We sell material-handling gear from a catalogue to small warehouses and assembly shops, and they keep asking for a driverless cart that carries one box between fixed roller stations. I want an AGV with a raised roller conveyor on top, 200 a year. It takes a 600 x 400 box of up to 50 kg, long side first, and passes it off to the left or the right. The stations' rollers top out at 868 mm. A box should be aboard within 7 s of the station's go, and it must not roll off on the way. A box that runs into whatever holds it, or into a side guide, hits with about 350 N, and nothing may bend.

It has to turn on the spot in a 1.2 m aisle, pass an 800 mm opening and travel at 1.4 m/s or better. Floors are indoor and dry, with hollows up to 8 mm. Keep it under 165 kg empty, because of our customers' service lifts. It runs on 48 V, rated at 1,000 W, for an 8-hour shift. Our charging dock meets it at the back, on the centreline, with contacts 185 mm above the floor. If the battery goes flat in an aisle, one person must be able to get the cart out of the way. People share the aisles, so it must see them ahead and stop, and there must be a stop button within reach from every side, in the keyed 22 mm hole of IEC 60947-5-1.

We're a sheet-metal and machine shop. Any mould has to be one that we can cut on our own mills, and two fitters build each cart without special rigs.

---

**What the aisle, the box and the floor ask**

The box travels along its 400 mm side, so the deck needs over 600 mm between its guides. I size for 150 kg empty, the sum of the assemblies: frame and body 46, drives 14, battery 12, electronics 4, column with cover plate 24, deck 50. The specification carries 130 kg. Loaded, I use 200 kg. The cases that matter are:

- a safety stop at 1.5 m/s²
- a 50 kg box over the outermost roller
- a 350 N knock high on the deck
- a drive wheel in an 8 mm hollow

**Choices that set the layout**

| Question | Taken | Weighed against it |
|---|---|---|
| Drive wheels | On the middle axis, steered by speed difference | 284 mm further back, the far deck corner would sweep 1.56 m |
| Wheel contact | Each wheel on its own sprung rocker | Rigid wheels between four castors hang free over a hollow |
| Deck support | One central column | Upright posts under the deck's corners would stand outside the rounded body |
| Roller drive | Two motor rollers, belts to the other six | Eight motors of 50 W take 400 W at 24 V; a 10 A converter gives 240 W |
| Height | Fixed | A lift has no task, as all stations are at 868 mm |

The deck is 820 x 710 mm. Its corners sweep 2 × √(410² + 355²) = 1,085 mm. Eight rollers at 94 mm pitch keep at least four under the box; a ninth would make the deck 804 mm wide, too wide for the opening.

**Grip on a hollow floor**

Each rocker pivots 172 mm behind the axle and 40 mm above the floor. Its spring gives 210 N at 257 mm from the pivot, so 210 × 257/172 = 314 N at the tyre. The drive unit's own weight brings that to about 375 N. Travel is 172 × sin 3.3° = 9.9 mm each way, and the tyre loses 12 N per millimetre of drop.

A loaded safety stop asks 200 × 1.5/2 = 150 N of each tyre. The low pivot adds 150 × 40/172 = 35 N of load. The friction needed is 150/410 = 0.37 on the flat and 150/314 = 0.48 in an 8 mm hollow.

The same acceleration needs 150 N × 0.08 m = 12 N·m a wheel, plus about 1.6 N·m of rolling drag. A 400 W servo of 1.27 N·m through a 16:1 hub reducer gives 18 N·m rated. At 3,000 rpm the 160 mm wheel runs at 1.57 m/s. The reducer's own two bearings carry the wheel.

**A column that carries the deck and hides the cables**

The column is an 89 x 3 mm tube with four 6 mm fins that run out into arms under the deck. A knock on a raised stop acts 631 mm above the foot: 350 N × 631 mm / 16,900 mm³ = 13 MPa in the tube alone. The fins are there to reach under the deck.

The foot bolts to an 8 mm bridge on a welded tub of 4 mm sheet between two 6 mm bulkheads. The round cover plate is aluminium. In steel, a 470 x 12 mm disc would weigh 16.3 kg instead of 5.6 kg and use most of the mass margin.

**Moving the box and holding it**

The motor rollers turn at 100 rpm, or 0.26 m/s, with 4 N·m for each group of four. Loading takes 1 s to lower a stop, 2.1 s at speed, 1.4 s of creep over the last 70 mm and 1 s to raise the stop: 5.5 s. A 60:1 gearbox in place of 30:1 would take 7.6 s.

The rollers have no brake, so a bar rises in each outer roller gap. Lowered, its screw heads lie 2 mm under the roller tops; raised, it stands 35 mm above them. Two 16 mm rods take the knock. With a box 40 mm off centre, one of them sees 350 × 362/644 = 197 N: 197 N × 49.5 mm / 402 mm³ = 24 MPa. Its ball bush then bears 197 N × 84.5 mm = 16.6 N·m, and makers allow about 19 N·m at this size. A 10 mm rod would be strong enough, but its 55 mm bush would bear 197 N × 76 mm = 15 N·m, twice the 7 N·m or so that it may. The 70 mm bush is too long to stand on the frame under the lowered bar, so it hangs from a milled block down into the frame. The lifting cylinder connects through a slotted coupling, so it takes no side force.

**Materials and processes at 200 a year**

| Pieces | Material | Process, and what it asks |
|---|---|---|
| Tub, bulkheads, castor decks, column, deck tray, cross members | S235 | Laser, bend, weld, with the column's tube sawn; tabs and slots locate the main frame plates |
| Side channels, end members | S355 | Laser, bend; end members welded into the deck frame |
| White covers | DC01, 1.2 mm | Laser, bend, weld, grind |
| Rockers, cover plate, blocks for the stops' ball bushes | 6061 | Milled |
| Waist rails | 6063 | One extruded tee, sawn or rolled |
| Lids, tail shell | ABS | Vacuum-formed and routed |
| Skirts, side panels | ABS sheet | Routed; skirts bent hot |
| Front and rear panels, cheeks | ABS | Moulded in aluminium tools cut in house; draft, slanted holes drilled |
| Wheel arch trims | PA12 | Printed |
| Plain rollers | 304 tube, acetal ends, steel axles | Sawn, turned, pressed |

The main bought parts are the servos, reducers, castors, motor rollers, stop cylinders, ball bushes, battery, controls and sensors.

**Power, leads and people**

A 48 V, 24 Ah pack holds 1,152 Wh, or 144 W over 8 hours. Deck leads rise through the column's 62 mm foot and head openings, then lie in steel troughs clear of the stop rods. Motor leads hang in a free arch, with slack for the rockers.

A safety scanner looks out of a slot in the nose. Behind there is only a contact edge, so the cart reverses at no more than 0.05 m/s, and only into its dock. A supply socket at the back takes a portable charger. It also runs the controls without the pack, so the brakes can be released and the cart pushed.

**Build and service order**

Weld and coat the frames, then fit castors, rockers, wheels and electrics. Bolt on bridge and column, slide the two body ends on from front and rear, and add lids and cover plate. The deck frame, stops, channels, rollers and covers follow. The battery goes in last from below and plugs itself in. For a change, the cart stands on trestles by pins in four M10 bosses. With the covers and guides off, a plain roller lifts out after its two end screws; the two outermost also need the light barriers above their ends taken out.

**Check against the brief**

- Box, side and station height: met; 680 mm between guides, roller tops at 868 mm, either side.
- 50 kg: met; even on one plain roller, 491 N × 723 mm / 4 / 2,690 mm³ = 33 MPa in its tube.
- Box stays aboard: met, as both stops are up in travel, 35 mm above the rollers. In a curve the box can run 520 − 400 = 120 mm between their buffers, so the speed in curves must be set to let it strike at no more than 0.26 m/s.
- Box aboard in 7 s: met by calculation, 5.5 s.
- 350 N on a stop: met by calculation for a box that arrives square, with 24 MPa in the rods and 16.6 of about 19 N·m in the ball bushes; to be tested on the first cart. Not shown for a skewed one: its corner, at the buffer's end, could put 350 × 632/644 = 343 N on one rod, and 343 N × 84.5 mm = 29.0 N·m on its bush. Work out the corner's force before release; above 19 N·m, the bush must grow.
- 350 N on a guide: to be tested. The 3 mm side channel sees about 350 × 107/1,059 = 35 MPa if its whole width works, but the thin cover rim beside its stop button may pick up part of the knock. The rim's share, with the knock at an end post, has to be calculated first.
- 1.2 m aisle: met, 1,085 mm. 800 mm opening: met, 710 mm.
- 1.4 m/s: met, 1.57 m/s.
- 8 mm hollows: travel met, 9.9 mm; braking grip there to be tested.
- 165 kg: not shown yet; 150 kg is an estimate, before the wider track and larger pack of steps 1 and 2 below, which must stay within the 15 kg left. Add up the parts' masses with both, and weigh the first cart.
- 48 V, 1,000 W: met as rated output in travel, 2 × 400 W and 96 W of 24 V logic; rollers and stops move only at a standstill. Input with losses is to be measured; the main rail is planned for up to 22 A × 48 V = 1,056 W, so if the rating means input, the servo drives' current limit must come down.
- 8 hours: missed in steady travel. Steady loaded travel needs about 80 W and the electronics about 50 W without the brakes, which leaves little for starts. Two brakes of about 7 W each use up the last 14 W (step 2 below).
- Dock contacts: met, centred at 185 mm.
- Flat battery: supply socket and brake release fitted; the push needed through the 16:1 reducers is to be tested.
- People ahead: scanner fitted, stopping distance to be tested.
- Stop buttons: met; one at the nose, one at the tail and one on each deck cover, towards opposite sides, all in keyed 22.3 mm holes.
- Moulds from our own mills: met for the panels and cheeks, whose tools are aluminium. Still open for the forming tools of lids and tail shell, and for the mould that cures the tyres onto their rims: draw them and compare them with our mills' travel and cutters.
- Two fitters, no special rigs: to be tried on the first cart; the battery needs trestles and a lift table.

A box over the outer roller tilts with 491 N × 162 mm = 80 N·m. The weight on the castors holds 722 N × 167 mm = 121 N·m, or 88 N·m at 130 kg. A full-speed knock on a raised stop, 350 N × 0.896 m = 313 N·m, exceeds that for an instant. The box brings only 50 × 0.26²/2 = 1.7 J, so the cart should rock by about one degree at most; try it on the first cart.

The skirt leaves no room for a wider castor track, and that has a price. A 200 N sideways push at the deck, empty, should lean the cart about 1.5° until a rocker meets its buffer. Beyond that its weight holds 1,472 N × 167 mm = 246 N·m, so about 250 N at the deck's top tips it over.

If power fails at speed, the motor brakes fall in. Empty, with its centre of mass about 0.4 m up, the cart lifts its rear castors at 722 N × 264 mm / (400 + 264 × 40/172) mm = 413 N; loaded, it takes more. Brakes of 1.3 N·m, common on such motors, would pull 2 × 1.3 × 16/0.08 = 520 N. So the motors are ordered with brakes of 0.5 to 0.75 N·m. These pull 200 to 300 N, or at most about 340 N with the rolling drag, and all castors stay down. The price is a longer stop, up to 200 × 1.57²/2/200 = 1.2 m when loaded; measure it on the first cart. A safety stop takes only 1.57²/2/1.5 = 0.8 m, so the longer one sets how far the scanner's field must reach at full speed.

The model below has neither of these changes yet, and both hold up its release:

1. Widen skirt and castor track under the 710 mm deck, until a person stumbling against it can't tip the cart. Work out the track first; it adds weight.
2. Fit a pack of higher capacity, sized from a metered shift with allowance for ageing. The battery bay is full, so it needs denser cells, and the dock's charger must suit them.

design.py (build123d, millimetres) builds the pieces and their assembly, and ends with product, the parts list, where each made piece names the folder of its shop programs. Its other words: bodies: what moves as one, the first standing still; joins: how the copies of a body hold; joints: a tree, each at 0 in the pose drawn; stops: copies that meet at the end of a range; couples: gears, screws, belts and cables; rolls: how it runs on the floor; springs: their two ends; cables: drawn only; order: each copy with the way it comes from, and how far; show: about six seconds of the product at work; along: threaded on before the wire is fixed; carries: the load of its use; yearly: how many are made in a year; spec: the ratings, loads, sizes and flows of such a product; drives: what moves each axis; tools: tool points with their payload. Part 1 of 4:

FILE: design.py
"""Differential-drive AGV with a transverse roller conveyor on a fixed pedestal. The front is at -x, the left side at -y."""

import functools
import math
import re

from build123d import *


# Plan of the chassis at the lid's top: two ends on the turning circle, two straight sides, four corners
END_R, HALF_W, CORNER_R = 393, 234, 100
CORNER_Y = HALF_W - CORNER_R
CORNER_X = math.sqrt((END_R - CORNER_R) ** 2 - CORNER_Y**2)
END_ANGLE = math.degrees(math.atan2(CORNER_Y, CORNER_X))

# Body: heights above the floor; an OUT is how far a face stands outside the plan
SKIRT_Z, WAIST_Z, SHELL_Z, SLOT_Z, LID_Z, CHAMFER_Z, TOP_Z = 14, 108, 130, 185, 235, 238, 257
SKIRT_OUT, CHAMFER_OUT, DRAFT = 18, 12, 3
SKIRT_T, SHELL_T, LID_T, RIB_T, LID_EDGE_R = 4, 3, 4, 2.5, 6
BOND, SEAM = 0.2, 0.3  # glue line; gap on each side of a seam
EDGE_BREAK = 0.3  # of metal edges that a hand meets: cut where a machine can hold the piece, else brushed by hand before coating
LAP = 10  # rails and panels reach this far behind their neighbours
BACK_OUT = SKIRT_OUT - SKIRT_T - BOND
INNER_OUT = BACK_OUT - RIB_T
RAIL_X, RAIL_Z, RAIL_H = 90, (WAIST_Z + SHELL_Z) / 2, SHELL_Z - WAIST_Z
RAIL_SECTION = [(out, s * z) for s in (-1, 1) for out, z in [(SKIRT_OUT, RAIL_H / 2), (BACK_OUT, RAIL_H / 2), (BACK_OUT, RAIL_H / 2 + LAP),
                                                             (INNER_OUT + EDGE_BREAK, RAIL_H / 2 + LAP), (INNER_OUT, RAIL_H / 2 + LAP - EDGE_BREAK)][::s]]
SIDE_PANEL_X = (258, 232)  # its slanted front edge, below and above
ARCH_R, ARCH_CUT_R, ARCH_Z = 84, 88, (72, 98)
TRIM_R, TRIM_Z, TRIM_FACE, TRIM_BACK = 97, (76, 112), 256, 245.6
NOTCH_X, NOTCH_W, NOTCH_Z = 204, 21, 51
BUMPER_X, BUMPER_H, BUMPER_T, BUMPER_RIB = 222, 13, 9, 1.2
BUMPER_LEAD_X, BUMPER_LEAD_Z = 226, 18
LIGHT_ANGLE, LIGHT_W, LIGHT_Z, LIGHT_SEAT, LIGHT_T, LIGHT_LEAD_Z = 122, 15, (48, 162), 113.9, 6.5, 150
SLOT_X, SLOT_Y, PILLAR_R = -305, 215, 30
PANEL_ANGLE, PANEL_Y, WINDOW_Z, WINDOW_R = 25.5, 175, (142, 228), 6
CHEEK_ANGLE = PANEL_ANGLE + math.degrees(BOND / 2 / END_R)
POCKET_ANGLE, POCKET_Y, POCKET_W, POCKET_R, POCKET_FILLET, MOULD_DRAFT = 17, 119, 96, 6, RIB_T / 2, 1.5
STATION_HOLE, BUTTON_HOLE = 22.3, 16.2  # for 22 mm and 16 mm control station devices
STATION_NOTCH = (3.2, 24.1 - STATION_HOLE / 2)  # IEC 60947-5-1 key notch: its width, and its reach from the axis
STATION_KEY, PEG_D, PEG_HOLE, PEG_PITCH = (3, 12.7, 6), 4, 4.2, 34  # width, reach and length of a barrel's key; the isolator's two pegs
FRONT_POCKET_Z, FRONT_FLOOR = (116, 178), 382
REAR_POCKET_Z, KEY_FLOOR, CHARGE_FLOOR, ISOLATOR_FLOOR = (147, 223), 390, 368, 378
SONAR_ANGLE, SONAR_Z, SONAR_SUNK, SONAR = 7.5, 160, 0.5, (18, 15, 30, 1.2)  # thread, length, head and its height
EYE_W, EYE_H, EYE_Z, EYE_X, EYE_SCREW_Y, EYE_SEAM_ANGLE = 20, 24, 162, -398, 28, 5
PAD_Z, PAD_PITCH, PAD_X, PAD_CORNER_ANGLE, PAD_END_ANGLES = 118, 14, 112, 10, (8.5, 24)
PAD_POCKET, PAD_END_R = (8, 12, 2.5), 5  # flat length, height and depth of the pocket round each waist screw; the radius of its ends, which leave a rib between a pair
CHEEK_POCKET, PAD_FLARE = (24, 10), 25  # the floor of a pair in a cheek, and the flare that lets the mould open
COLLAR, COLLAR_FLANGE, COLLAR_BORE, COLLAR_HOLE = (6, RIB_T), (9, 0.8), 4.3, 6.2  # a steel collar takes the force of each screw in a cheek or lid
LID_HOLE_R, LID_SCREWS = 180, [(x, s * y) for x, y in ((17, 225), (128, 150)) for s in (-1, 1)]  # both pairs lie under the round plate
LID_SPOT = (10, LID_T - COLLAR[1])  # spot faces leave the thinned sheet as thick as a collar is long
LID_PLUGS, LID_PLUG, LID_PLUG_SUNK = {-1: (282, 215), 1: (324, 187)}, (12, 15.5, 1.5, 9.5), 1.2  # at each end; hole, head, its height, and the fingers' length
GROOVE = (1, 0.5)  # width and depth of the seams across the front lid and beside the obstacle camera

# Frame
BULKHEAD_T, BULKHEAD_Y, BULKHEAD_FOOT, BULKHEAD_WINDOW = 6, 200, (245, 60), (272, 139, 233, 15)
TUB_T, TUB_X, TUB_Y, TUB_Z, TUB_TOP, TUB_FLANGE_Y = 4, NOTCH_X - BULKHEAD_T / 2, 152, 18, 245, 194
FLOOR_Z = TUB_Z + TUB_T
MOTOR_WINDOW = (96, 37, 137)  # width, lower and upper edge
CASTOR_DECK_Z, CASTOR_DECK_T, HORN_X, NOSE_DECK_X = 113, 10, 100, -344
SHELF_Z, DECK_OUT = CASTOR_DECK_Z + CASTOR_DECK_T, INNER_OUT - 9
TAB_W, TAB_PLAY, TUB_TAB_Z, DECK_TAB_Y = 30, 0.25, 80, 90  # tabs in the bulkheads' slots locate tub and decks for welding
BRIDGE_T, BRIDGE_X, BRIDGE_EAR, BRIDGE_SCREW_Y, BRIDGE_SCREW_X = 8, 140, (35, 231), 178, (-120, -45, 45, 120)
BRIDGE_Z = TUB_TOP + BRIDGE_T
HATCH_X, HATCH_Y, HATCH_R, HATCH_LAP = 37, 128, 10, (9, 16)  # the battery drops out through the floor; its tray laps at the front and at the sides
HATCH_SCREWS = [(x, s * (HATCH_Y + HATCH_LAP[1] / 2)) for x in (50, 118, 186) for s in (-1, 1)]
BOSS_D, BOSS_L, BOSS_THREAD, BOSS_Z = 20, 18, 10, NOTCH_Z - NOTCH_W / 2  # behind each notch of the skirt, for a screw-in lifting pin
BUMPER_HOLE, BUMPER_HOLE_Y = 16, 202
BUMPER_BAR_Z, BUMPER_BAR_T, BUMPER_BAR_W, STRUT_Y, STRUT_W = 22, 8, 8, 90, 10
WAIST_ANGLE, WAIST_BRACKET_W, WAIST_BRACKET_HOLE = (30, 20, 4), 24, 21  # foot, leg and wall of the angle; its length; its screw from the rail
WAIST_BRACKET_Z = SHELF_Z + WAIST_ANGLE[2]
FLOAT_HOLE = 9  # lets a bracket shift 2 mm each way on its M5 screw
CHARGE_BRACKET_T, CHARGE_BRACKET_W, CHARGE_BRACKET_TOE, CHARGE_BRACKET_TOP = 6, 76, 393, 207
CHARGE_FOOT_SCREWS = [(382, y) for y in (-26, 0, 26)]
HARNESS_T, HARNESS_Z, HARNESS_LIP = 1.2, 210, 10  # the sheets that carry the harness; in the tub, their underside and their lips
HARNESS_X, HARNESS_TONGUE, HARNESS_TIES, TIE_BAR_X = (26, 214), 130, (56, 176), (-196, -166)  # the shelf over the battery reaches through the rear bulkhead
TIE_SLOT, TIE_PITCH, TIE_SLOTS = (8, 3), 20, 13

# Castors
CASTOR_D = 75  # wheel diameter
CASTOR_W = 25  # tread width
CASTOR_H = 100  # total height, floor to plate top
CASTOR_PL = 77  # plate length
CASTOR_PW = 67  # plate width
CASTOR_PT = 2.5  # plate thickness
CASTOR_HX = 61.5  # bolt holes apart, along the plate's length
CASTOR_HY = 51.5  # bolt holes apart, along its width
CASTOR_HOLE = 8.2  # bolt hole
CASTOR_OFF = 20  # axle behind the swivel axis
CASTOR_HUB = 32  # hub length, between the fork's legs
CASTOR_AXLE = 8  # axle bolt
CASTOR_T = 2.5  # fork sheet thickness
CASTOR_RACE = 50  # diameter of the swivel bearing
CASTOR_RH = 9  # height of the swivel bearing
CASTOR_AT, CASTOR_HOLES, SPACER = (284, 167), (CASTOR_HX, CASTOR_HY), (80, 70, 12)
SHIM_T = CASTOR_DECK_Z - CASTOR_H - SPACER[2]  # chosen at assembly, so that all four castors bear

# Drive wheels; places along the axle are measured outward from the rocker's outer face
WHEEL_D, WHEEL_W, WHEEL_IN, RIM_D = 160, 40, 13, 140
AXLE_Z, ROCKER_Y, ROCKER_T = WHEEL_D / 2, 190, 36
HUB_D, HUB_FLANGE_D, HUB_FLANGE, HUB_END, RIM_WEB, RIM_PCD, RIM_SCREWS = 92, 116, (10, 17), 50, 10, 104, 8
CAP_D, CAP_T, CAP_BOSS_D, CAP_PCD = 134, 3, 58, 46
CARRIER_SPIGOT, CARRIER_PCD, CARRIER_SCREWS, REDUCTION = (84, 8), 100, 6, 16
HUB_BEARING, HUB_BEARING_AT = (60, 78, 7), (16, 35)
SERVO_SQUARE, SERVO_PILOT, SERVO_PCD, SERVO_SHAFT, SERVO_KEY = 60, 50, 70, 14, 5  # 60 mm servo flange
SERVO_FACE, BRAKE_FACE, ENCODER_FACE, SERVO_END = -CARRIER_SPIGOT[1], -88, -118, -140

# Suspension
# Each wheel has a leading rocker of its own, and the four castors hold the chassis upright. The pivot lies low and far behind, so braking adds a quarter of its force to the tyre's load.
PIVOT_X, PIVOT_Z, ROCKER_SWING = 172, 40, 3.3
SPRING_X, BUFFER_X, TAIL_X, TAIL_H = 85, 120, 132, 24  # along the rocker's tail, ahead of the axle
ROCKER_HUB_R, ROCKER_BOSS_R, ROCKER_EAR, SLIT, PINCH_X, PINCH_PITCH = 62, 15, 20, 1.5, 13.5, 18
ROCKER_COUNTERBORE, SEAT_PLAY = (11, 9), 0.04
ROCKER_MID = ROCKER_Y - ROCKER_T / 2
PIN_D, PIN_PLAY, PIN_HOLE, END_PLAY = 16, 0.04, 26, 0.2
BUSH_D, BUSH_OVERSIZE, BUSH_L, BUSH_FLANGE = 18, 0.05, 17, (24, 1)  # the bush is sold oversize for an H7 bore
LUG_T, LUG_NOSE, LUG_Z, LUG_SCREW_Z = BUSH_L - BUSH_FLANGE[1], 16, (24, 85), (53, 75)
LUG_FACES = (TUB_Y - 2 * TUB_T, ROCKER_Y + END_PLAY + BUSH_FLANGE[1])  # where the pillow blocks inside and outside the tub face the rocker
LUG_YS = (LUG_FACES[0] - LUG_T / 2, LUG_FACES[1] + LUG_T / 2)
PIN_Y = ROCKER_Y - ROCKER_T
PIN_COLLAR, PIN_ENDS = (22, PIN_Y - LUG_FACES[0] - BUSH_FLANGE[1] - END_PLAY), (LUG_FACES[0] - LUG_T - PIN_Y, LUG_FACES[1] + LUG_T - PIN_Y)
BUFFER_D, BUFFER_H = 20, 15
BUFFER_GAP = (BUFFER_X + PIVOT_X + BUFFER_D / 2) * math.sin(math.radians(ROCKER_SWING))
SPRING_D, SPRING_WIRE, SPRING_COILS, SPRING_FREE, SPRING_FITTED = 28, 3.2, 13, 114, 75  # 210 N as fitted, which puts 375 N on each tyre, and 12 N less for each millimetre that it drops
SPRING_SEAT, TAIL_HOLE = (29, 2), 18
SPRING_Z = AXLE_Z + TAIL_H / 2 - SPRING_SEAT[1]
ADJUSTER_D, ADJUSTER_L, ADJUSTER_AF, ADJUSTER_ACCESS, WELD_NUT = 10, 200, 16, 24, (17, 8)
SPRING_CAP, SPRING_CAP_L = (30, 4, 20.5), 15  # flange diameter and thickness, spigot diameter; the spigot's length
CRADLE_T, CRADLE_X, CRADLE_W = 5, (70, 106, 150), 2 * (ROCKER_MID - TUB_Y)  # the ends of its lower and upper leg, and its back
CRADLE_Z, CRADLE_TOP = (AXLE_Z + s * (TAIL_H / 2 + BUFFER_H + BUFFER_GAP + CRADLE_T) for s in (-1, 1))

# Round plate and column
FOOT_W, FOOT_R, FOOT_T, CABLE_BORE, ACCESS_D = 250, 60, 12, 62, 10
FOOT_SCREWS = [(sx * x, sy * y) for x, y in ((105, 42), (74, 108)) for sx in (-1, 1) for sy in (-1, 1)]
PLATE_Z = BRIDGE_Z + FOOT_T
PLATE_D, PLATE_T, PLATE_EDGE, PLATE_HOLE = 470, 12, 1.5, (12, 177)
PLATE_SCREWS = [(x, s * 100) for x in (45, 100) for s in (-1, 1)]
COLUMN_D, COLUMN_WALL, COLUMN_TOP, HEAD_T = 89, 3, 717, 6
FIN_T, FIN_R, FIN_PLAY, ARM_Z, ARM_TIP_H, SIDE_ARM, END_ARM = 6, 118, 0.6, 628, 22, 305, 215
FIN_SLOT_W = 14
FIN_SLOTS = [(71, 287, 315), (71, 328, 420), (58, 463, 568), (85, 463, 568), (58, 609, 690), (85, 609, 690)]  # radius, lower and upper end
HEAD_W, HEAD_X, HEAD_Y = 96, 205, 250
HEAD_SCREWS = [(sx * x, sy * y) for x, y in ((34, 228), (184, 34)) for sx in (-1, 1) for sy in (-1, 1)]
GLAND, GLAND_HOLES = (76, 10), [(-16, -8, 4), (0, -8, 4), (16, -8, 4), (-16, 8, 4), (0, 8, 4), (16, 8, 5)]  # its collar; x, y and size of each lead

# Deck
DECK_T, CHANNEL_T = 2.5, 3
TRAY_Z, TRAY_X, TRAY_Y, TRAY_R, TRAY_TAB = COLUMN_TOP + HEAD_T, 224, 295, 12, 16
FRAME_Z, FRAME_TOP, CROSS_Y, CROSS_W = 745, 792, 300, 40
CROSS_SLOT_X, CROSS_SLOT_L = 225, 26  # through both bends of a cross member, over the tray's corners
CHANNEL_X, CHANNEL_W, CHANNEL_Y, CHANNEL_LIP_Y = 370, 34, 353, 262
CHANNEL_OUT = CHANNEL_X + CHANNEL_T
CHANNEL_SCREWS = (-335, -260, -150, 150, 260, 335)
DUCT_Y, DUCT_Z, DUCT, RISER_Y, RISER = 235, 766.5, (34, 27, 5), 205, (48, 72, 5)  # cable holes: place, size and corner radius
TROUGH_X, TROUGH_W, TROUGH_H, TROUGH_TIES = 214, 42, 30, (250, 330)  # from the tray to each cable hole
COVER_X, COVER_Y, COVER_TOP, COVER_T, COVER_R = 410, 355, 958, 1.2, 34
COVER_MID = (CHANNEL_X + COVER_X) / 2
COVER_LOW_SCREWS = (-290, 0, 290)
COVER_TOP_SCREWS = {-1: (-95, 95), 1: (-95,)}
STOP_BUTTON_Y, BEACON_Y = 283, 292
LINK_X, LINK_WINDOW = -45, (32, 756, 781)
EDGE_X, EDGE_SIZE, EDGE_TOP, EDGE_SCREW, EDGE_STEP = 41, (42, 67, 10), 788, (15, 780), (15, 4)
GUIDE_X, GUIDE_T, GUIDE_Z, GUIDE_Y, FLARE = 340, 4, (871, 938), 308, (12, 43)
GUIDE_POST_D, GUIDE_POSTS = 20, [(-298, 905), (0, 905), (298, 905)]
BEAM_Z, BEAM_ROUND_Y, BEAM_FLARE_Y, BEAM_WINDOW, BEAM_HOLE = 884, 190, 328, (20, 10), 10
BEAMS = (-BEAM_FLARE_Y, -BEAM_ROUND_Y, 0, BEAM_ROUND_Y, BEAM_FLARE_Y)

# Rollers; places along a roller are measured from the middle of the deck
ROLLERS, ROLLER_PITCH, ROLLER_Z, ROLLER_D, ROLLER_WALL = 8, 94, 843, 50, 1.5
ROLLER_YS = [(k - (ROLLERS - 1) / 2) * ROLLER_PITCH for k in range(ROLLERS)]
POWERED, ROLLER_REDUCTION = (2, 5), 30
PLAIN = [k for k in range(ROLLERS) if k not in POWERED]
ROLLER_END, HEAD_L, ROLLER_CAP_L, SPIGOT_L, HEAD_BORE = 367, 28, 4, 18, 26
TUBE_FROM, TUBE_TO = HEAD_L - ROLLER_END, ROLLER_END - ROLLER_CAP_L
BELT_D, GROOVE_W, GROOVE_D, GROOVES = 5, 5.5, 38, (8, 20)
BEARING, BEARING_SEAT, PRESS = (15, 32, 9), 10, 0.1  # 6002, shut in between the housing's shoulder and the side channel
CRIMP_L, CRIMP = 3, 0.8  # each end of a tube is rolled into a groove of its housing
HEX_AF, HEX_HOLE, AXLE_BUSH_FLANGE = 11, 11.2, (19, 2.5)  # 11 mm conveyor hexagon; a bush still slides on it once pressed into its bearing
AXLE_FLOAT, AXLE_PIN_HOLE = 1.5, 8.4  # a plain axle is screwed to the rear channel, and floats this far each way in the front one
AXLE_L = 2 * CHANNEL_X - AXLE_FLOAT
AXLE_PIN = ((8, CHANNEL_T + 2 * AXLE_FLOAT), (13, 3), (6, 9))  # the shoulder, head and thread of the screw that it floats on
BELTS = [(1, 0, 0), (2, 1, 1), (2, 3, 0), (5, 4, 0), (5, 6, 1), (6, 7, 0)]  # driving roller, driven roller, groove

# Load stops
STOP_Y, STOP_Z, STOP_BAR, STOP_ROD_X = 278, 848, (666, 20, 15), 322
STOP_BUFFER, STOP_BAR_OUT = (620, 12, 1.2), 4  # length, height and wall of the hollow rubber on the bar's inner face; the bar stands outboard of its rods to make room
STOP_STROKE, ROD_D, ROD_PLAY, ROD_L, SLIDE_SCREW, CYLINDER_D, CYLINDER_SCREW = 40, 16, 0.04, 114, 19, 20, 19
CYLINDER_FLANGE, SLIDE_FLANGE, SLIDE_COUNTERBORE, SLIDE_L, STOP_PAD = 3, 6, (7.5, 4.1), 70, (78, 33, 6)
SLIDE_D, SLIDE_BLOCK = 28, (48, 33, 48)  # the ball bush hangs from the top of its block, close under the lowered bar
COUPLING, COUPLING_FLOAT, COUPLING_SCREW = (44, 25, 10), 6, 15  # the bar bends this far under a knock without touching the plunger
SHOULDER, SHOULDER_HEAD, SHOULDER_THREAD = (4, 6), (7, 3), (3, 7)  # diameters and lengths of the screw in the plunger
PLUNGER_Z = STOP_Z - COUPLING[2]

# Electrics
BATTERY, BATTERY_X, BATTERY_HOLES = (156, 250, 188), 118, (110, 200)
PACK_PLUG, PACK_SOCKET, PACK_FUNNEL, PACK_SCREW_Y = (24, 60, 20), (36, 72, 31), 3, 48  # the blind-mate pair over the battery
PACK_PLUG_PLAY = 4  # round the plug, in the harness shelf
CAMERA_X, LENS_Z, WELL, WELL_T, WELL_WINDOW = -14, 100, (72, 92), 2, 40  # the floor camera sees 107 x 83 of the floor
SCANNER_X, SCANNER_SCREWS, TRAY_T = -370, [(-345, -19), (-345, 19)], 2
SCANNER_POSTS = [(x, s * y) for x, y in ((-328, 45), (-320, 176)) for s in (-1, 1)]
BOARD, BOARD_HOLES, BOARD_T, BOARD_LIFT = (130, 70), (120, 60), 1.6, 8
BOARD_POST = (4.2, 10)  # a self-clinching standoff, flush with the inside of the channel
BOARD_ROWS = {-1: (-45.5, -34, -20.5, -5, 9.5, 22, 33.5, 45.5), 1: [(k - 3.5) * 13 for k in range(8)]}
BOARD_PLUGS = [(x, s * (BOARD[1] / 2 - 1)) for s, row in BOARD_ROWS.items() for x in row]  # the mouths of J1 to J16
STOP_BODY, ISOLATOR_BODY = (29, 36), (44, 26)  # width and depth behind the panel
PUSH_BUTTON, SERVICE_BARREL, SUPPLY_BARREL = (16, 24, 19, 3), (16, 18, 20, 5), (22, 24, 30, 6)
EAR_T, EAR_OUT, PORT = 3, 7, (9, 9, 6)
# length, width and height of each boxed unit, and its sockets: along its length, across its width, and their pitch
UNIT = {"Servo drive": (100, 44, 100, (6, 1, 17)), "Contactor": (44, 40, 58, (2, 2, 22)), "Fuse holder": (72, 44, 26, (3, 2, 24)), "Branch fuse block": (76, 44, 26, (4, 2, 20)),
        "Converter": (98, 48, 24, (4, 1, 24)), "Computer": (98, 120, 34, (2, 6, 20)), "Safety controller": (100, 70, 26, (6, 4, 16)),
        "Floor camera": (44, 44, 44, (1, 1, 0)), "Speaker": (56, 56, 26, (1, 1, 0)), "Drive card": (108, 56, 8, (4, 1, 26))}

CLEAR = {3: 3.4, 4: 4.5, 5: 5.5, 6: 6.6, 8: 9}
CLINCH = {4: (5.4, 7.9, 2), 5: (6.4, 8.7, 2), 6: (8.7, 11, 4)}  # self-clinching nuts: hole, body and its height
GUARD_T, GUARD_LIP = 1, 2  # rubber edging in the cable holes
TAP_DEPTH = 14  # of the blind holes
SINK = 2.24  # head of an ISO 10642 screw, in diameters
SIDES = (-1, 1)
UP = (Align.CENTER, Align.CENTER, Align.MIN)
DOWN = (Align.CENTER, Align.CENTER, Align.MAX)
HALF_TURN = Rot(0, 0, 180)


# Places and sketches that several pieces share

def at(x, y, z, way=(0, 0, 1)):
    return Plane((x, y, z), z_dir=way).location


def facing(angle, radius, z, centre=(0, 0)):
    """An upright plane that looks away from centre; its y points up."""
    c, s = math.cos(math.radians(angle)), math.sin(math.radians(angle))
    return Plane((centre[0] + radius * c, centre[1] + radius * s, z), (-s, c, 0), (c, s, 0))


def corner(end, side):
    return end * CORNER_X, side * CORNER_Y


def shell_out(z):
    return CHAMFER_OUT + (CHAMFER_Z - z) * math.tan(math.radians(DRAFT))


def plan(out, z=0):
    """The outline of the chassis."""
    big, small, side = END_R + out, CORNER_R + out, HALF_W + out
    x, y = big * math.cos(math.radians(END_ANGLE)), big * math.sin(math.radians(END_ANGLE))
    with BuildSketch(Plane.XY.offset(z)) as outline:
        with BuildLine():
            for e in SIDES:
                Line((-e * CORNER_X, e * side), (e * CORNER_X, e * side))
                RadiusArc((e * CORNER_X, e * side), (e * x, e * y), small)
                RadiusArc((e * x, e * y), (e * x, -e * y), big)
                RadiusArc((e * x, -e * y), (e * CORNER_X, -e * side), small)
        make_face()
    return outline.sketch


@functools.cache
def hull(*rows):
    """A body through the plan at each (out, z)."""
    with BuildPart() as body:
        loft([plan(out, z) for out, z in rows], ruled=True)
    return body.part


def drafted(inset, low, high):
    return hull((shell_out(low) - inset, low), (shell_out(high) - inset, high))


def upright(out, low, high):
    return hull((out, low), (out, high))


def lid_room(low):
    """The inside of the lid, from that height up."""
    slope = math.atan2(CHAMFER_OUT, TOP_Z - CHAMFER_Z)
    knee = CHAMFER_Z - LID_T * math.tan((slope + math.radians(DRAFT)) / 2)
    return hull((shell_out(low) - LID_T, low), (shell_out(knee) - LID_T, knee), (LID_T * (math.tan(slope) - 1 / math.cos(slope)), TOP_Z - LID_T))


def block(xs, ys, zs):
    return Solid.make_box(*(abs(b - a) for a, b in (xs, ys, zs)), Plane((min(xs), min(ys), min(zs))))


def window(plane, width, low, high, radius, along=0):
    """A rounded rectangle on an upright plane; a radius of half its width makes it a slot."""
    with BuildSketch(plane) as outline:
        with Locations((along, (low + high) / 2)):
            if radius < width / 2:
                RectangleRounded(width, high - low, radius)
            else:
                SlotOverall(high - low, width, rotation=90)
    return outline.sketch


def arch(radius, centres, y):
    return window(Plane.XZ.offset(-y), 2 * radius, centres[0] - radius, centres[1] + radius, radius)


def strip(plane, points, t):
    """The section of a sheet whose left face runs through points, bent at a radius of one thickness."""
    path = [Vector(*p) for p in points]
    rights = [(b - a).normalized().rotate(Axis.Z, -90) for a, b in zip(path, path[1:])]
    pairs = list(zip([rights[0], *rights], [*rights, rights[-1]]))
    back = [p + (a + b) * (t / (1 + a.dot(b))) for p, (a, b) in zip(path, pairs)]
    with BuildSketch(plane) as section:
        Polygon(*path, *back[::-1], align=None)
        for p, q, (a, b) in list(zip(path, back, pairs))[1:-1]:
            inner, outer = (p, q) if a.cross(b).Z > 0 else (q, p)
            fillet(section.vertices().sort_by_distance(outer)[0], 2 * t)
            fillet(section.vertices().sort_by_distance(inner)[0], t)
    return section.sketch


def cut_edges(sheet, spot):
    """The edges round that side of a bent sheet on which spot lies, without its holes."""
    faces = sheet.faces()
    side, edges = [faces.sort_by_distance(spot)[0]], []
    for face in side:
        for edge in face.outer_wire().edges():
            other = next(f for f in faces if f != face and edge in f.edges())
            if other.normal_at(edge @ 0.5).dot(face.normal_at(edge @ 0.5)) < 0.5:
                edges.append(edge)
            elif other not in side:
                side.append(other)
    return ShapeList(edges)


def turned(*points):
    """Half a section (radius, z), to revolve about z."""
    with BuildSketch(Plane.XZ) as section:
        Polygon(*points, align=None)
    return section.sketch


def grid(pitches, centre=(0, 0)):
    return [(centre[0] + i * pitches[0] / 2, centre[1] + j * pitches[1] / 2) for i in SIDES for j in SIDES]


def ring(pcd, count, start=0):
    turns = [math.radians(start + 360 * k / count) for k in range(count)]
    return [(pcd / 2 * math.cos(a), pcd / 2 * math.sin(a)) for a in turns]


def pad(end, side, kind, back=False):
    """The seat of a pair of waist screws, or that of the bracket behind them: on a side, on a corner, or at an angle on the tail."""
    if kind == "side":
        angle, radius, centre = 90 * side, HALF_W, (end * PAD_X, 0)
    elif kind == "corner":
        angle, radius, centre = side * (90 - end * PAD_CORNER_ANGLE), CORNER_R, corner(end, side)
    else:
        angle, radius, centre = side * kind, END_R, (0, 0)
    inner = radius + INNER_OUT if kind == "side" else math.sqrt((radius + INNER_OUT) ** 2 - (WAIST_BRACKET_W / 2) ** 2)
    outer = inner + RIB_T if (end, kind) == (-1, "corner") else radius + SKIRT_OUT - PAD_POCKET[2]
    return facing(angle, inner if back else outer, PAD_Z, centre)


def pads(end, sides=SIDES, kinds=(), back=False):
    kinds = kinds or ("side", "corner", *(PAD_END_ANGLES if end > 0 else ()))
    return [pad(end, side, kind, back).location for side in sides for kind in kinds]


def pad_screws(places):
    return [p * Pos(s * PAD_PITCH / 2, 0) for p in places for s in SIDES]


def body_screws(end):
    """Where the brackets of a body end are screwed to its castor deck."""
    feet = [(p * Pos(0, 0, -WAIST_BRACKET_HOLE)).position for p in pads(end, back=True)]
    return [(p.X, p.Y) for p in feet] + CHARGE_FOOT_SCREWS * (end > 0)


def light_seat(side):
    return facing(side * LIGHT_ANGLE, LIGHT_SEAT, 0, corner(-1, side))


def on_channel(end, y, z, out=0):
    """On the outer face of a side channel, looking outward, with y up."""
    return facing(90 - 90 * end, CHANNEL_OUT + out, z, (0, y)).location


def ears(name, place):
    return [place * Pos(s * (UNIT[name][0] / 2 + EAR_OUT), 0) for s in SIDES]


QUARTER = Rot(0, 0, 90)
AXLES = [facing(90 * s, ROCKER_Y, AXLE_Z).location for s in SIDES]
PIVOT = facing(90, 0, PIVOT_Z, (PIVOT_X, 0)).location
CASTORS = [Pos(e * CASTOR_AT[0], s * CASTOR_AT[1], CASTOR_H) * HALF_TURN for e in SIDES for s in SIDES]
ROLLER_AT = [facing(0, 0, ROLLER_Z, (0, y)).location for y in ROLLER_YS]
PLACES = {"Servo drive": [Pos(-97, s * 114, FLOOR_Z) for s in SIDES], "Contactor": [Pos(-140, s * 44, FLOOR_Z) * QUARTER for s in SIDES],
          "Floor camera": [Pos(CAMERA_X, 0, LENS_Z) * QUARTER], "Speaker": [Pos(-85, 0, FLOOR_Z) * QUARTER], "Safety controller": [Pos(-256, 68, SHELF_Z) * QUARTER],
          "Computer": [Pos(282, -62, SHELF_Z)], "Converter": [Pos(282, y, SHELF_Z) for y in (38, 95)], "Fuse holder": [Pos(268, 170, SHELF_Z)],
          "Branch fuse block": [Pos(264, -170, SHELF_Z)], "Drive card": [on_channel(1, s * ROLLER_PITCH, 905) for s in SIDES]}
BOARDS = [Pos(-270, -62, SHELF_Z) * QUARTER, on_channel(-1, ROLLER_PITCH, 875, BOARD_POST[1] - CHANNEL_T - BOARD_LIFT) * QUARTER]
ACCESS = [(p.position.X, p.position.Y) for place in PLACES["Servo drive"] for p in ears("Servo drive", place)[1:]]  # for a driver, over the screws under the column
FRONT_KEYS = [facing(180 + s * POCKET_ANGLE, FRONT_FLOOR, 0).location for s in SIDES]
REAR_KEYS = facing(-POCKET_ANGLE, KEY_FLOOR, 0).location
PANEL_MID = sum(REAR_POCKET_Z) / 2
STOP_BUTTONS = [FRONT_KEYS[0] * Pos(0, 156), REAR_KEYS * Pos(-24, PANEL_MID), *[Pos(e * COVER_MID, -e * STOP_BUTTON_Y, COVER_TOP) for e in SIDES]]
PUSH_BUTTONS = [FRONT_KEYS[1] * Pos(-6, 140), *[REAR_KEYS * Pos(24, PANEL_MID + s * 17) for s in SIDES]]
SERVICE_SOCKET = FRONT_KEYS[1] * Pos(12, 160)
POWER_KEYS = facing(POCKET_ANGLE, ISOLATOR_FLOOR, PANEL_MID).location
ISOLATOR, SUPPLY_SOCKET = POWER_KEYS * Pos(-14, 0), POWER_KEYS * Pos(32, 0)
ISOLATOR_PEGS = [(0, s * PEG_PITCH / 2) for s in SIDES]
CHARGE_BLOCK, CHARGE_SCREW = facing(0, CHARGE_FLOOR, PANEL_MID).location, 28
SONARS = [facing(180 + s * SONAR_ANGLE, END_R + shell_out(SONAR_Z) - SONAR_SUNK, SONAR_Z).location * Rot(-DRAFT, 0, 0) for s in SIDES]
EYE = facing(0, EYE_X, EYE_Z).location
BEACON = Pos(COVER_MID, BEACON_Y, COVER_TOP)


def tapped_for_units(z):
    """Where the boxed units that stand at that height are screwed down."""
    return [e for name, places in PLACES.items() for p in places if abs(p.position.Z - z) < 1 for e in ears(name, p)]


def station_key(width, reach, length):
    """A key, or the room for one, on top of a 22 mm barrel that lies under z = 0."""
    return block((-width / 2, width / 2), (0, reach), (-length, 0))


# Body

def lid_plugs(end):
    return [(LID_PLUGS[end][0], s * LID_PLUGS[end][1]) for s in SIDES]


def lid(end):
    """Both halves come off one forming tool; the front one has a seam across its nose."""
    with BuildPart() as half:
        add(hull((shell_out(LID_Z + SEAM), LID_Z + SEAM), (CHAMFER_OUT, CHAMFER_Z), (0, TOP_Z)))
        fillet(half.edges().group_by(Axis.Z)[-1], LID_EDGE_R)
        add(lid_room(LID_Z - 1), mode=Mode.SUBTRACT)
        split(bisect_by=Plane.YZ.offset(SEAM))
        with Locations((0, 0, TOP_Z)):
            Hole(LID_HOLE_R)
        with Locations(*[(x, y, TOP_Z) for x, y in LID_SCREWS]):
            CounterBoreHole(COLLAR_HOLE / 2, LID_SPOT[0] / 2, LID_SPOT[1], 2 * LID_T)
        with Locations(*[(x, y, TOP_Z) for x, y in lid_plugs(end)]):
            CounterBoreHole(LID_PLUG[0] / 2, LID_PLUG[1] / 2 + 0.25, LID_PLUG_SUNK, 2 * LID_T)
        if end < 0:
            with Locations((LID_PLUGS[end][0], 0, TOP_Z)):
                Box(GROOVE[0], 2 * END_R, 2 * GROOVE[1], mode=Mode.SUBTRACT)
    return half.part


def make_front_lid():
    return lid(-1)


def make_lid():
    return lid(1)


def make_tail_shell():
    with BuildPart() as shell:
        add(drafted(0, SHELL_Z + BOND / 2, LID_Z))
        add(drafted(SHELL_T, SHELL_Z - 1, LID_Z + 1), mode=Mode.SUBTRACT)
        split(bisect_by=Plane.YZ.offset(SEAM))
        extrude(window(Plane.YZ, 2 * PANEL_Y, *WINDOW_Z, WINDOW_R), 2 * END_R, mode=Mode.SUBTRACT)
        extrude(arch(ARCH_CUT_R, ARCH_Z, 0), END_R, both=True, mode=Mode.SUBTRACT)
    return shell.part


def side_panel(side):
    """Flat, and leaning in with the shells."""
    lean = math.radians(DRAFT)
    face = Plane((0, -HALF_W - shell_out(SHELL_Z), SHELL_Z), (1, 0, 0), (0, -math.cos(lean), math.sin(lean)))
    low, high = SHELL_T * math.tan(lean), (LID_Z - SHELL_Z) / math.cos(lean)
    with BuildPart() as panel:
        with BuildSketch(face):
            Polygon((-SIDE_PANEL_X[0], low), (-SEAM, low), (-SEAM, high), (-SIDE_PANEL_X[1], high), align=None)
            with Locations((0, ARCH_Z[1] - SHELL_Z)):
                Circle(ARCH_CUT_R + SEAM, mode=Mode.SUBTRACT)
        extrude(amount=-SHELL_T)
        if side > 0:
            mirror(about=Plane.XZ, mode=Mode.REPLACE)
    return panel.part


def make_left_side_panel():
    return side_panel(-1)


def make_right_side_panel():
    return side_panel(1)


def skirt(end):
    with BuildPart() as band:
        extrude(plan(SKIRT_OUT, SKIRT_Z), WAIST_Z - SKIRT_Z)
        extrude(plan(SKIRT_OUT - SKIRT_T), TOP_Z, mode=Mode.SUBTRACT)
        add(block((0, -end * 2 * END_R), (-END_R, END_R), (0, TOP_Z)), mode=Mode.SUBTRACT)
        extrude(arch(ARCH_CUT_R, ARCH_Z, 0), END_R, both=True, mode=Mode.SUBTRACT)
        extrude(window(Plane.XZ, NOTCH_W, -NOTCH_Z, NOTCH_Z, NOTCH_W, end * NOTCH_X), END_R, both=True, mode=Mode.SUBTRACT)
        with Locations(at(end * BUMPER_LEAD_X, HALF_W + SKIRT_OUT, BUMPER_LEAD_Z, (0, 1, 0))):
            Hole(2, 2 * SKIRT_T)  # the bumper's lead
        for s in SIDES if end < 0 else ():
            extrude(window(light_seat(s), LIGHT_W + 1, LIGHT_Z[0] - 0.5, TOP_Z, LIGHT_W), LIGHT_T, both=True, mode=Mode.SUBTRACT)
    return band.part


def make_front_skirt():
    return skirt(-1)


def make_rear_skirt():
    return skirt(1)


def waist_rail(xs, ys, seats):
    """An extruded tee: its face lies flush, and skirt and shell are bonded to its flanges."""
    with BuildPart() as rail:
        extrude(plan(SKIRT_OUT, WAIST_Z), RAIL_H)
        extrude(plan(BACK_OUT, WAIST_Z - LAP), RAIL_H + 2 * LAP)
        extrude(plan(INNER_OUT), TOP_Z, mode=Mode.SUBTRACT)
        chamfer(rail.edges(Select.NEW), EDGE_BREAK)
        add(block(xs, ys, (0, TOP_Z)), mode=Mode.INTERSECT)
        with BuildSketch(*[Plane(p * Pos(0, 0, PAD_END_R) * Rot(-90, 0, 0)) for p in pad_screws(seats)]):
            SlotCenterToCenter(PAD_POCKET[0], 2 * PAD_END_R)
        extrude(amount=PAD_POCKET[1] / 2, both=True, mode=Mode.SUBTRACT)
        mouths = rail.edges(Select.NEW).group_by(Axis.Z)
        chamfer(mouths[0] + mouths[-1], EDGE_BREAK)
        with Locations(*pad_screws(seats)):
            Hole(CLEAR[5] / 2, LAP)
    return rail.part


def make_tail_rail():
    return waist_rail((RAIL_X, 2 * END_R), (-END_R, END_R), pads(1))


def make_left_rail():
    return waist_rail((-RAIL_X, -SIDE_PANEL_X[0]), (0, -END_R), pads(-1, [-1], ["side"]))


def make_right_rail():
    return waist_rail((-RAIL_X, -SIDE_PANEL_X[0]), (0, END_R), pads(-1, [1], ["side"]))


# Each moulding is its outside less its core

def nose_body(core):
    """The black wall round the front steps in at the waist, to a flange behind the skirt."""
    flange, ledge, inset = (INNER_OUT, WAIST_Z + RIB_T, SHELL_T) if core else (BACK_OUT, WAIST_Z, 0)
    return hull((flange, 0), (flange, ledge + 0.05), (shell_out(ledge) - inset, ledge + 0.2), (shell_out(PLATE_Z) - inset, PLATE_Z))


def front_sector(first, last, low, high):
    """The room between two angles from straight ahead."""
    with BuildSketch(Plane.XY.offset(low)) as sector:
        Polygon((0, 0), *[(-2 * END_R * math.cos(math.radians(a)), -2 * END_R * math.sin(math.radians(a))) for a in (first, last)], align=None)
    return Solid.extrude(sector.sketch.face(), (0, 0, high - low))


def cheek_body(core):
    t, wall, seat = RIB_T * core, SHELL_T * core, light_seat(-1)
    floor = Plane(seat.origin + (0, 0, SLOT_Z - wall), z_dir=seat.z_dir * math.tan(math.radians(1)) + (0, 0, 1))
    with BuildPart() as slot:  # its end is a rounded pillar
        with BuildSketch():
            with Locations((SLOT_X + wall, 0)):
                Rectangle(END_R, 2 * END_R, align=(Align.MAX, Align.CENTER))
            with Locations((SLOT_X + PILLAR_R, -SLOT_Y - LAP)):
                Rectangle(CORNER_R, CORNER_R, align=(Align.MAX, Align.MAX))
                Circle(PILLAR_R - wall, mode=Mode.SUBTRACT)
        extrude(amount=2 * TOP_Z)
        split(bisect_by=floor)
    with BuildPart() as body:
        add(nose_body(core))
        add(slot.part, mode=Mode.SUBTRACT)
        extrude(window(seat.offset(LIGHT_T - t), LIGHT_W + 1 + 2 * t, LIGHT_Z[0], LIGHT_Z[1] + 0.5 + t, LIGHT_W), -LIGHT_T, taper=MOULD_DRAFT, mode=Mode.SUBTRACT)
        with BuildSketch(pad(-1, -1, "corner").offset(-t)):
            RectangleRounded(CHEEK_POCKET[0] + 2 * t, CHEEK_POCKET[1] + 2 * t, 1 + t)
        extrude(amount=LAP, taper=-PAD_FLARE, mode=Mode.SUBTRACT)
    return body.part


def tray_room():
    """The left half of the room that the scanner tray lies in."""
    with BuildPart() as room:
        add(drafted(SHELL_T, SHELL_Z, TOP_Z))
        add(block((0, -2 * END_R), (0, -SLOT_Y), (SLOT_Z - LAP, TOP_Z)), mode=Mode.INTERSECT)
    return room.part


def cheek_moulding():
    """The left front corner: it ends the scanner slot, and carries a light strip."""
    low, high = (-x - BOND / 2 for x in SIDE_PANEL_X)
    with BuildPart() as piece:
        add(cheek_body(False))
        add(cheek_body(True), mode=Mode.SUBTRACT)
        add(front_sector(CHEEK_ANGLE, 60, WAIST_Z - LAP, LID_Z), mode=Mode.INTERSECT)
        with BuildSketch(Plane.XZ):
            Polygon((low, 0), (0, 0), (0, LID_Z), (high, LID_Z), (low, SHELL_Z), align=None)
        extrude(amount=END_R, mode=Mode.SUBTRACT)
        add(tray_room(), mode=Mode.SUBTRACT)
        with Locations(light_seat(-1).location * Pos(0, LIGHT_LEAD_Z)):
            Hole(3, LAP)
    return piece.part


def cheek(side):
    with BuildPart() as piece:
        add(cheek_moulding())
        with Locations(*pad_screws(pads(-1, [-1], ["corner"]))):
            Hole(COLLAR_HOLE / 2, LAP)
        if side > 0:
            mirror(about=Plane.XZ, mode=Mode.REPLACE)
    return piece.part


def make_left_cheek():
    return cheek(-1)


def make_right_cheek():
    return cheek(1)


def pocket(floor, heights, core):
    """It opens along x; its floor is parallel to the wall."""
    t, end = RIB_T * core, math.copysign(1, floor.z_dir.X)
    across = math.copysign(POCKET_Y, floor.z_dir.Y) * (abs(floor.z_dir.Y) > 0.1)
    with BuildPart() as room:
        extrude(window(Plane.YZ.offset(end * (END_R + 2 * LAP)), POCKET_W + 2 * t, heights[0] - t, heights[1] + t, POCKET_R + t, across), -end * CORNER_R, taper=MOULD_DRAFT)
        split(bisect_by=floor.offset(-t))
        fillet(room.faces().sort_by(Axis(floor.origin, floor.z_dir))[0].edges(), POCKET_FILLET + t)
    return room.part


def pocketed(wall, floors, heights, core):
    with BuildPart() as body:
        add(wall)
        add([pocket(Plane(p), heights, core) for p in floors], mode=Mode.SUBTRACT)
        if core:
            fillet(body.edges(Select.NEW), POCKET_FILLET)  # the pockets' roots, behind the wall
    return body.part


def front_panel_body(core):
    with BuildPart() as body:
        add(pocketed(nose_body(core), FRONT_KEYS, FRONT_POCKET_Z, core))
        with Locations(*[p * Pos(0, 0, -SHELL_T * core) for p in SONARS]):
            Cylinder(SONAR[2] / 2 + 0.3, 2, align=UP, mode=Mode.SUBTRACT)
        if not core:
            with Locations(*[facing(180 + s * EYE_SEAM_ANGLE, END_R + shell_out(EYE_Z), EYE_Z).location * Rot(-DRAFT, 45, 0) for s in SIDES]):
                Box(GROOVE[1] * math.sqrt(2), TOP_Z, GROOVE[1] * math.sqrt(2), mode=Mode.SUBTRACT)
    return body.part


def front_panel_moulding():
    with BuildPart() as extent:
        add(front_sector(-PANEL_ANGLE, PANEL_ANGLE, WAIST_Z - LAP, SLOT_Z))
        add(block((0, -2 * END_R), (4 - PANEL_Y, PANEL_Y - 4), (WAIST_Z, SLOT_Z - 1)))  # takes in the pockets
    with BuildPart() as panel:
        add(front_panel_body(False))
        add(front_panel_body(True), mode=Mode.SUBTRACT)
        add(extent.part, mode=Mode.INTERSECT)
        with Locations(*[EYE * Pos(s * EYE_SCREW_Y, 0) for s in SIDES]):
            Cone(3.3, 3.1, 8.5, align=DOWN)
            Cylinder(2.3 / 2, 7, align=DOWN, mode=Mode.SUBTRACT)
        extrude(window(Plane(EYE), EYE_W + 1, -EYE_H / 2 - 0.5, EYE_H / 2 + 0.5, 2), -2 * LAP, mode=Mode.SUBTRACT)
    return panel.part

def make_front_panel():
    with BuildPart() as panel:
        add(front_panel_moulding())
        for spots, d in ((SONARS, SONAR[0] + 0.3), ([STOP_BUTTONS[0]], STATION_HOLE), ([PUSH_BUTTONS[0], SERVICE_SOCKET], BUTTON_HOLE)):
            with Locations(*spots):
                Hole(d / 2, 2 * SHELL_T)
        with Locations(STOP_BUTTONS[0]):
            add(station_key(*STATION_NOTCH, 2 * RIB_T), mode=Mode.SUBTRACT)
    return panel.part


def rear_panel_body(core):
    return pocketed(drafted(SHELL_T + BOND + RIB_T * core, WAIST_Z, PLATE_Z), (REAR_KEYS, CHARGE_BLOCK, POWER_KEYS), REAR_POCKET_Z, core)


def rear_panel_moulding():
    """It is bonded behind the window of the tail shell."""
    with BuildPart() as panel:
        add(rear_panel_body(False))
        add(rear_panel_body(True), mode=Mode.SUBTRACT)
        add(block((0, 2 * END_R), (-PANEL_Y - 2 * LAP, PANEL_Y + 2 * LAP), (WINDOW_Z[0] - 1, LID_Z - 1)), mode=Mode.INTERSECT)
    return panel.part


REAR_KEYED = [STOP_BUTTONS[1], SUPPLY_SOCKET]


def make_rear_panel():
    with BuildPart() as panel:
        add(rear_panel_moulding())
        for spots, d in (([*REAR_KEYED, ISOLATOR], STATION_HOLE), ([ISOLATOR * Pos(p) for p in ISOLATOR_PEGS], PEG_HOLE), ([*PUSH_BUTTONS[1:], CHARGE_BLOCK], BUTTON_HOLE),
                         ([CHARGE_BLOCK * Pos(s * CHARGE_SCREW, 0) for s in SIDES], CLEAR[4])):
            with Locations(*spots):
                Hole(d / 2, 2 * RIB_T)
        with Locations(*REAR_KEYED):
            add(station_key(*STATION_NOTCH, 2 * RIB_T), mode=Mode.SUBTRACT)
    return panel.part


def make_screw_collar():
    """The screw tightens it against the metal behind, and its flange holds the plastic."""
    with BuildPart() as collar:
        Cylinder(COLLAR[0] / 2, COLLAR[1], align=DOWN)
        chamfer(collar.edges().filter_by(GeomType.CIRCLE).sort_by(Axis.Z)[0], 0.2)
        Cylinder(COLLAR_FLANGE[0] / 2, COLLAR_FLANGE[1], align=UP)
        Hole(COLLAR_BORE / 2)
    return collar.part


def arch_trim(hand):
    """Half of the flare round a wheel; its lip covers the cut edges of skirt and shell."""
    side = HALF_W + SKIRT_OUT
    with BuildPart() as trim:
        loft([arch(TRIM_R, TRIM_Z, -side - 0.6), arch(ARCH_R + 3, ARCH_Z, -TRIM_FACE)], ruled=True)
        extrude(arch(TRIM_R, TRIM_Z, -side - 0.6), -LAP)
        add(upright(SKIRT_OUT + BOND / 2, 0, SHELL_Z + 0.5), mode=Mode.SUBTRACT)
        add(drafted(-BOND / 2, SHELL_Z, LID_Z), mode=Mode.SUBTRACT)
        extrude(arch(ARCH_CUT_R - 0.5, ARCH_Z, -TRIM_BACK), side + 0.5 - TRIM_BACK)
        extrude(arch(ARCH_R, ARCH_Z, 0), END_R, mode=Mode.SUBTRACT)
        add(block((hand * SEAM, hand * END_R), (0, -END_R), (SKIRT_Z, TOP_Z)), mode=Mode.INTERSECT)
    return trim.part


def make_arch_trim_a():
    return arch_trim(1)


def make_arch_trim_b():
    return arch_trim(-1)


def make_scanner_tray():
    """Floor and back wall of the scanner slot."""
    with BuildPart() as tray:
        extrude(strip(Plane.XZ, [(-2 * END_R, SLOT_Z), (SLOT_X, SLOT_Z), (SLOT_X, BRIDGE_Z - 2)], TRAY_T), SLOT_Y - 0.5, both=True)
        extrude(plan(shell_out(SLOT_Z) - SHELL_T - 0.5), TOP_Z, mode=Mode.INTERSECT)
        with Locations((SCANNER_X, 0, SLOT_Z)):
            Hole(21)
        with Locations(*[(x, y, SLOT_Z) for x, y in SCANNER_SCREWS]):
            Hole(CLEAR[3] / 2)
        with Locations(*[(x, y, SLOT_Z) for x, y in SCANNER_POSTS]):
            Hole(CLEAR[4] / 2)
        chamfer(cut_edges(tray, (SLOT_X, 0, LID_Z)), EDGE_BREAK)
    return tray.part


# Frame

def make_tub():
    half = [(TUB_Y - TUB_T, FLOOR_Z), (TUB_Y - TUB_T, TUB_TOP), (TUB_FLANGE_Y, TUB_TOP)]
    with BuildPart() as tub:
        extrude(strip(Plane.YZ, [*[(-y, z) for y, z in half[::-1]], *half], TUB_T), TUB_X, both=True)
        with Locations(*[(0, s * (TUB_Y - TUB_T / 2), TUB_TAB_Z) for s in SIDES]):
            Box(2 * (TUB_X + BULKHEAD_T), TUB_T, TAB_W)
        extrude(window(Plane.XZ, *MOTOR_WINDOW, 12), TUB_FLANGE_Y, both=True, mode=Mode.SUBTRACT)
        with Locations(PIVOT):
            Hole(PIN_HOLE / 2)
        with BuildSketch(Plane.XY.offset(FLOOR_Z)):
            with Locations((HATCH_X, 0)):
                RectangleRounded(TUB_X, 2 * HATCH_Y, HATCH_R, align=(Align.MIN, Align.CENTER))
            with Locations((CAMERA_X, 0)):
                RectangleRounded(*[size - 2 * WELL_T for size in WELL], WELL_T)
        extrude(amount=-TUB_T, mode=Mode.SUBTRACT)
        with Locations(*PLACES["Speaker"]):
            Hole(17, TUB_T)
        chamfer([e for opening in tub.faces().sort_by(Axis.Z)[0].inner_wires() for e in opening.edges()], EDGE_BREAK)
        with Locations(*tapped_for_units(FLOOR_Z), *[Pos(x, y, FLOOR_Z) for x, y in HATCH_SCREWS]):
            Hole(4 / 2, TUB_T)
        with Locations(*[(x, s * BRIDGE_SCREW_Y, TUB_TOP) for x in BRIDGE_SCREW_X for s in SIDES]):
            Hole(CLINCH[6][0] / 2, TUB_T)
        with Locations(*[(-SPRING_X, s * ROCKER_MID, TUB_TOP) for s in SIDES]):
            Hole(ADJUSTER_ACCESS / 2, TUB_T)
    return tub.part


def make_battery_tray():
    """It laps under the floor and the rear bulkhead; all its screws go in from below."""
    with BuildPart() as tray:
        with BuildSketch(Plane.XY.offset(TUB_Z)):
            with Locations((HATCH_X - HATCH_LAP[0], 0)):
                RectangleRounded(TUB_X + BULKHEAD_T - HATCH_X + HATCH_LAP[0], 2 * (HATCH_Y + HATCH_LAP[1]), HATCH_R, align=(Align.MIN, Align.CENTER))
        extrude(amount=-TUB_T)
        for spots, d in ((HATCH_SCREWS, 4), (grid(BATTERY_HOLES, (BATTERY_X, 0)), 5)):
            with Locations(*[at(x, y, TUB_Z - TUB_T, (0, 0, -1)) for x, y in spots]):
                CounterSinkHole(CLEAR[d] / 2, SINK * d / 2, TUB_T, 90)
    return tray.part


def make_camera_well():
    """A box over the window in the floor, welded shut at its corners; it holds the floor camera at its working height."""
    t, (x, y) = WELL_T, (size / 2 for size in WELL)
    with BuildPart() as well:
        for plane, across, along in ((Plane.YZ, y, x), (Plane.XZ, x, y)):
            section = strip(plane, [(-across, FLOOR_Z), (-across, LENS_Z), (across, LENS_Z), (across, FLOOR_Z)], t)
            extrude(section, along - 2 * t - 1, both=True)
            with BuildSketch(plane):
                with Locations(*[(s * (across - t / 2), FLOOR_Z) for s in SIDES]):
                    Rectangle(t, LENS_Z - FLOOR_Z - 3 * t, align=(Align.CENTER, Align.MIN))
            extrude(amount=along - t - 0.2, both=True)
        with BuildSketch(Plane.XY.offset(LENS_Z)):
            RectangleRounded(WELL_WINDOW, WELL_WINDOW, 4)
        extrude(amount=-t, mode=Mode.SUBTRACT)
        with Locations(*ears("Floor camera", Pos(0, 0, LENS_Z) * QUARTER)):
            Hole(CLINCH[4][0] / 2, t)
    return well.part


def harness_sheet(xs, ties):
    """It spans the tub, with both edges bent down and rows of slots for cable ties."""
    top, low = HARNESS_Z + HARNESS_T, HARNESS_Z - HARNESS_LIP
    with BuildPart() as sheet:
        extrude(strip(Plane.XZ, [(xs[0], low), (xs[0], top), (xs[1], top), (xs[1], low)], HARNESS_T), TUB_Y - TUB_T, both=True)
        with BuildSketch(Plane.XY.offset(HARNESS_Z)):
            with Locations(*[(x, 0) for x in ties]):
                with GridLocations(0, TIE_PITCH, 1, TIE_SLOTS):
                    SlotOverall(*TIE_SLOT)
        extrude(amount=HARNESS_T, mode=Mode.SUBTRACT)
    return sheet.part


def make_harness_shelf():
    """The leads are tied down on it, so that the battery bay stays empty; only the pack's plug comes through."""
    with BuildPart() as shelf:
        add(harness_sheet(HARNESS_X, HARNESS_TIES))
        add([block((TUB_X - 2 * GUARD_T, 2 * TUB_X), (s * HARNESS_TONGUE, s * TUB_Y), (0, TUB_TOP)) for s in SIDES], mode=Mode.SUBTRACT)
        with BuildSketch(Plane.XY.offset(HARNESS_Z)):
            with Locations((BATTERY_X, 0)):
                RectangleRounded(*[size + 2 * PACK_PLUG_PLAY for size in PACK_PLUG[:2]], PACK_PLUG_PLAY)
        extrude(amount=HARNESS_T, mode=Mode.SUBTRACT)
    return shelf.part


def make_tie_bar():
    return harness_sheet(TIE_BAR_X, [sum(TIE_BAR_X) / 2])


def castor_packing(t):
    with BuildPart() as packing:
        Box(*SPACER[:2], t, align=UP)
        with GridLocations(*CASTOR_HOLES, 2, 2):
            Hole(CLEAR[8] / 2)
    return packing.part


def make_castor_spacer():
    return castor_packing(SPACER[2])


def make_castor_shim():
    return castor_packing(SHIM_T)


def make_bulkhead():
    """A castor deck lies on its shoulders, and the lifting bosses in its feet."""
    (foot, knee), shoulder = BULKHEAD_FOOT, HALF_W + DECK_OUT
    half = [(foot, TUB_Z), (foot, knee), (shoulder, AXLE_Z), (shoulder, CASTOR_DECK_Z), (BULKHEAD_Y, CASTOR_DECK_Z), (BULKHEAD_Y, TUB_TOP)]
    with BuildPart() as plate:
        with BuildSketch(Plane.YZ) as outline:
            Polygon(*half, *[(-y, z) for y, z in half[::-1]], align=None)
            fillet(outline.vertices().group_by(Axis.Y)[-1], 4)
            for y, z, width, high in ((TUB_Y - TUB_T / 2, TUB_TAB_Z, TUB_T, TAB_W), (DECK_TAB_Y, SHELF_Z - CASTOR_DECK_T / 2, TAB_W, CASTOR_DECK_T)):
                with Locations((-y, z), (y, z)):
                    Rectangle(width + TAB_PLAY, high + TAB_PLAY, mode=Mode.SUBTRACT)
            with Locations((-foot, BOSS_Z), (foot, BOSS_Z)):
                Rectangle(2 * BOSS_L, BOSS_D + TAB_PLAY, mode=Mode.SUBTRACT)
            with Locations(*[(s * y, z) for s in SIDES for y in LUG_YS for z in LUG_SCREW_Z]):
                Circle(7 / 2, mode=Mode.SUBTRACT)  # the pivot brackets find their place on the pin before they are tightened
        extrude(amount=BULKHEAD_T)
        extrude(window(Plane.YZ, *BULKHEAD_WINDOW), BULKHEAD_T, mode=Mode.SUBTRACT)
    return plate.part


def make_lifting_boss():
    with BuildPart() as boss:
        Cylinder(BOSS_D / 2, BOSS_L, align=DOWN)
        Hole(BOSS_THREAD / 2)
    return boss.part


def make_bumper_bar():
    """It stands close behind the skirt, and leads a push on the safety edge into the bulkhead."""
    root = TUB_X + BULKHEAD_T
    with BuildPart() as bar:
        with BuildSketch(Plane.XY.offset(BUMPER_BAR_Z)):
            add(plan(INNER_OUT))
            add(plan(INNER_OUT - BUMPER_BAR_W), mode=Mode.SUBTRACT)
            with GridLocations(0, 2 * STRUT_Y, 1, 2):
                Rectangle(4 * END_R, STRUT_W)
            add(plan(INNER_OUT), mode=Mode.INTERSECT)
        extrude(amount=BUMPER_BAR_T)
        chamfer(bar.edges().group_by(Axis.Z)[0], EDGE_BREAK)
        split(bisect_by=Plane.YZ.offset(root))
    return bar.part


def make_waist_bracket():
    """An angle with its corner on the x axis: the leg lies against the body, and the foot on a castor deck."""
    foot, leg, t = WAIST_ANGLE
    with BuildPart() as bracket:
        with BuildSketch(Plane.YZ):
            Polygon((0, 0), (leg, 0), (leg, t), (t, t), (t, foot), (0, foot), align=None)
        extrude(amount=WAIST_BRACKET_W / 2, both=True)
        with Locations(*[(s * PAD_PITCH / 2, WAIST_BRACKET_Z - PAD_Z, t) for s in SIDES]):
            Hole(4 / 2, t)
        with Locations(at(0, t, WAIST_BRACKET_HOLE, (0, 1, 0))):
            Hole(5 / 2, t)
    return bracket.part


def make_charge_bracket():
    """It leads the dock's push from the charge block into the rear deck, and holds the middle of the rear panel."""
    t, face = CHARGE_BRACKET_T, CHARGE_FLOOR - RIB_T
    with BuildPart() as bracket:
        extrude(strip(Plane.XZ, [(face, CHARGE_BRACKET_TOP), (face, SHELF_Z + t), (CHARGE_BRACKET_TOE, SHELF_Z + t)], t), CHARGE_BRACKET_W / 2, both=True)
        with Locations(CHARGE_BLOCK):
            Hole(BUTTON_HOLE / 2)
            with GridLocations(2 * CHARGE_SCREW, 0, 2, 1):
                Hole(CLEAR[5] / 2)
        with Locations(*[(x, y, SHELF_Z + t) for x, y in CHARGE_FOOT_SCREWS]):
            Hole(5 / 2, t)
    return bracket.part
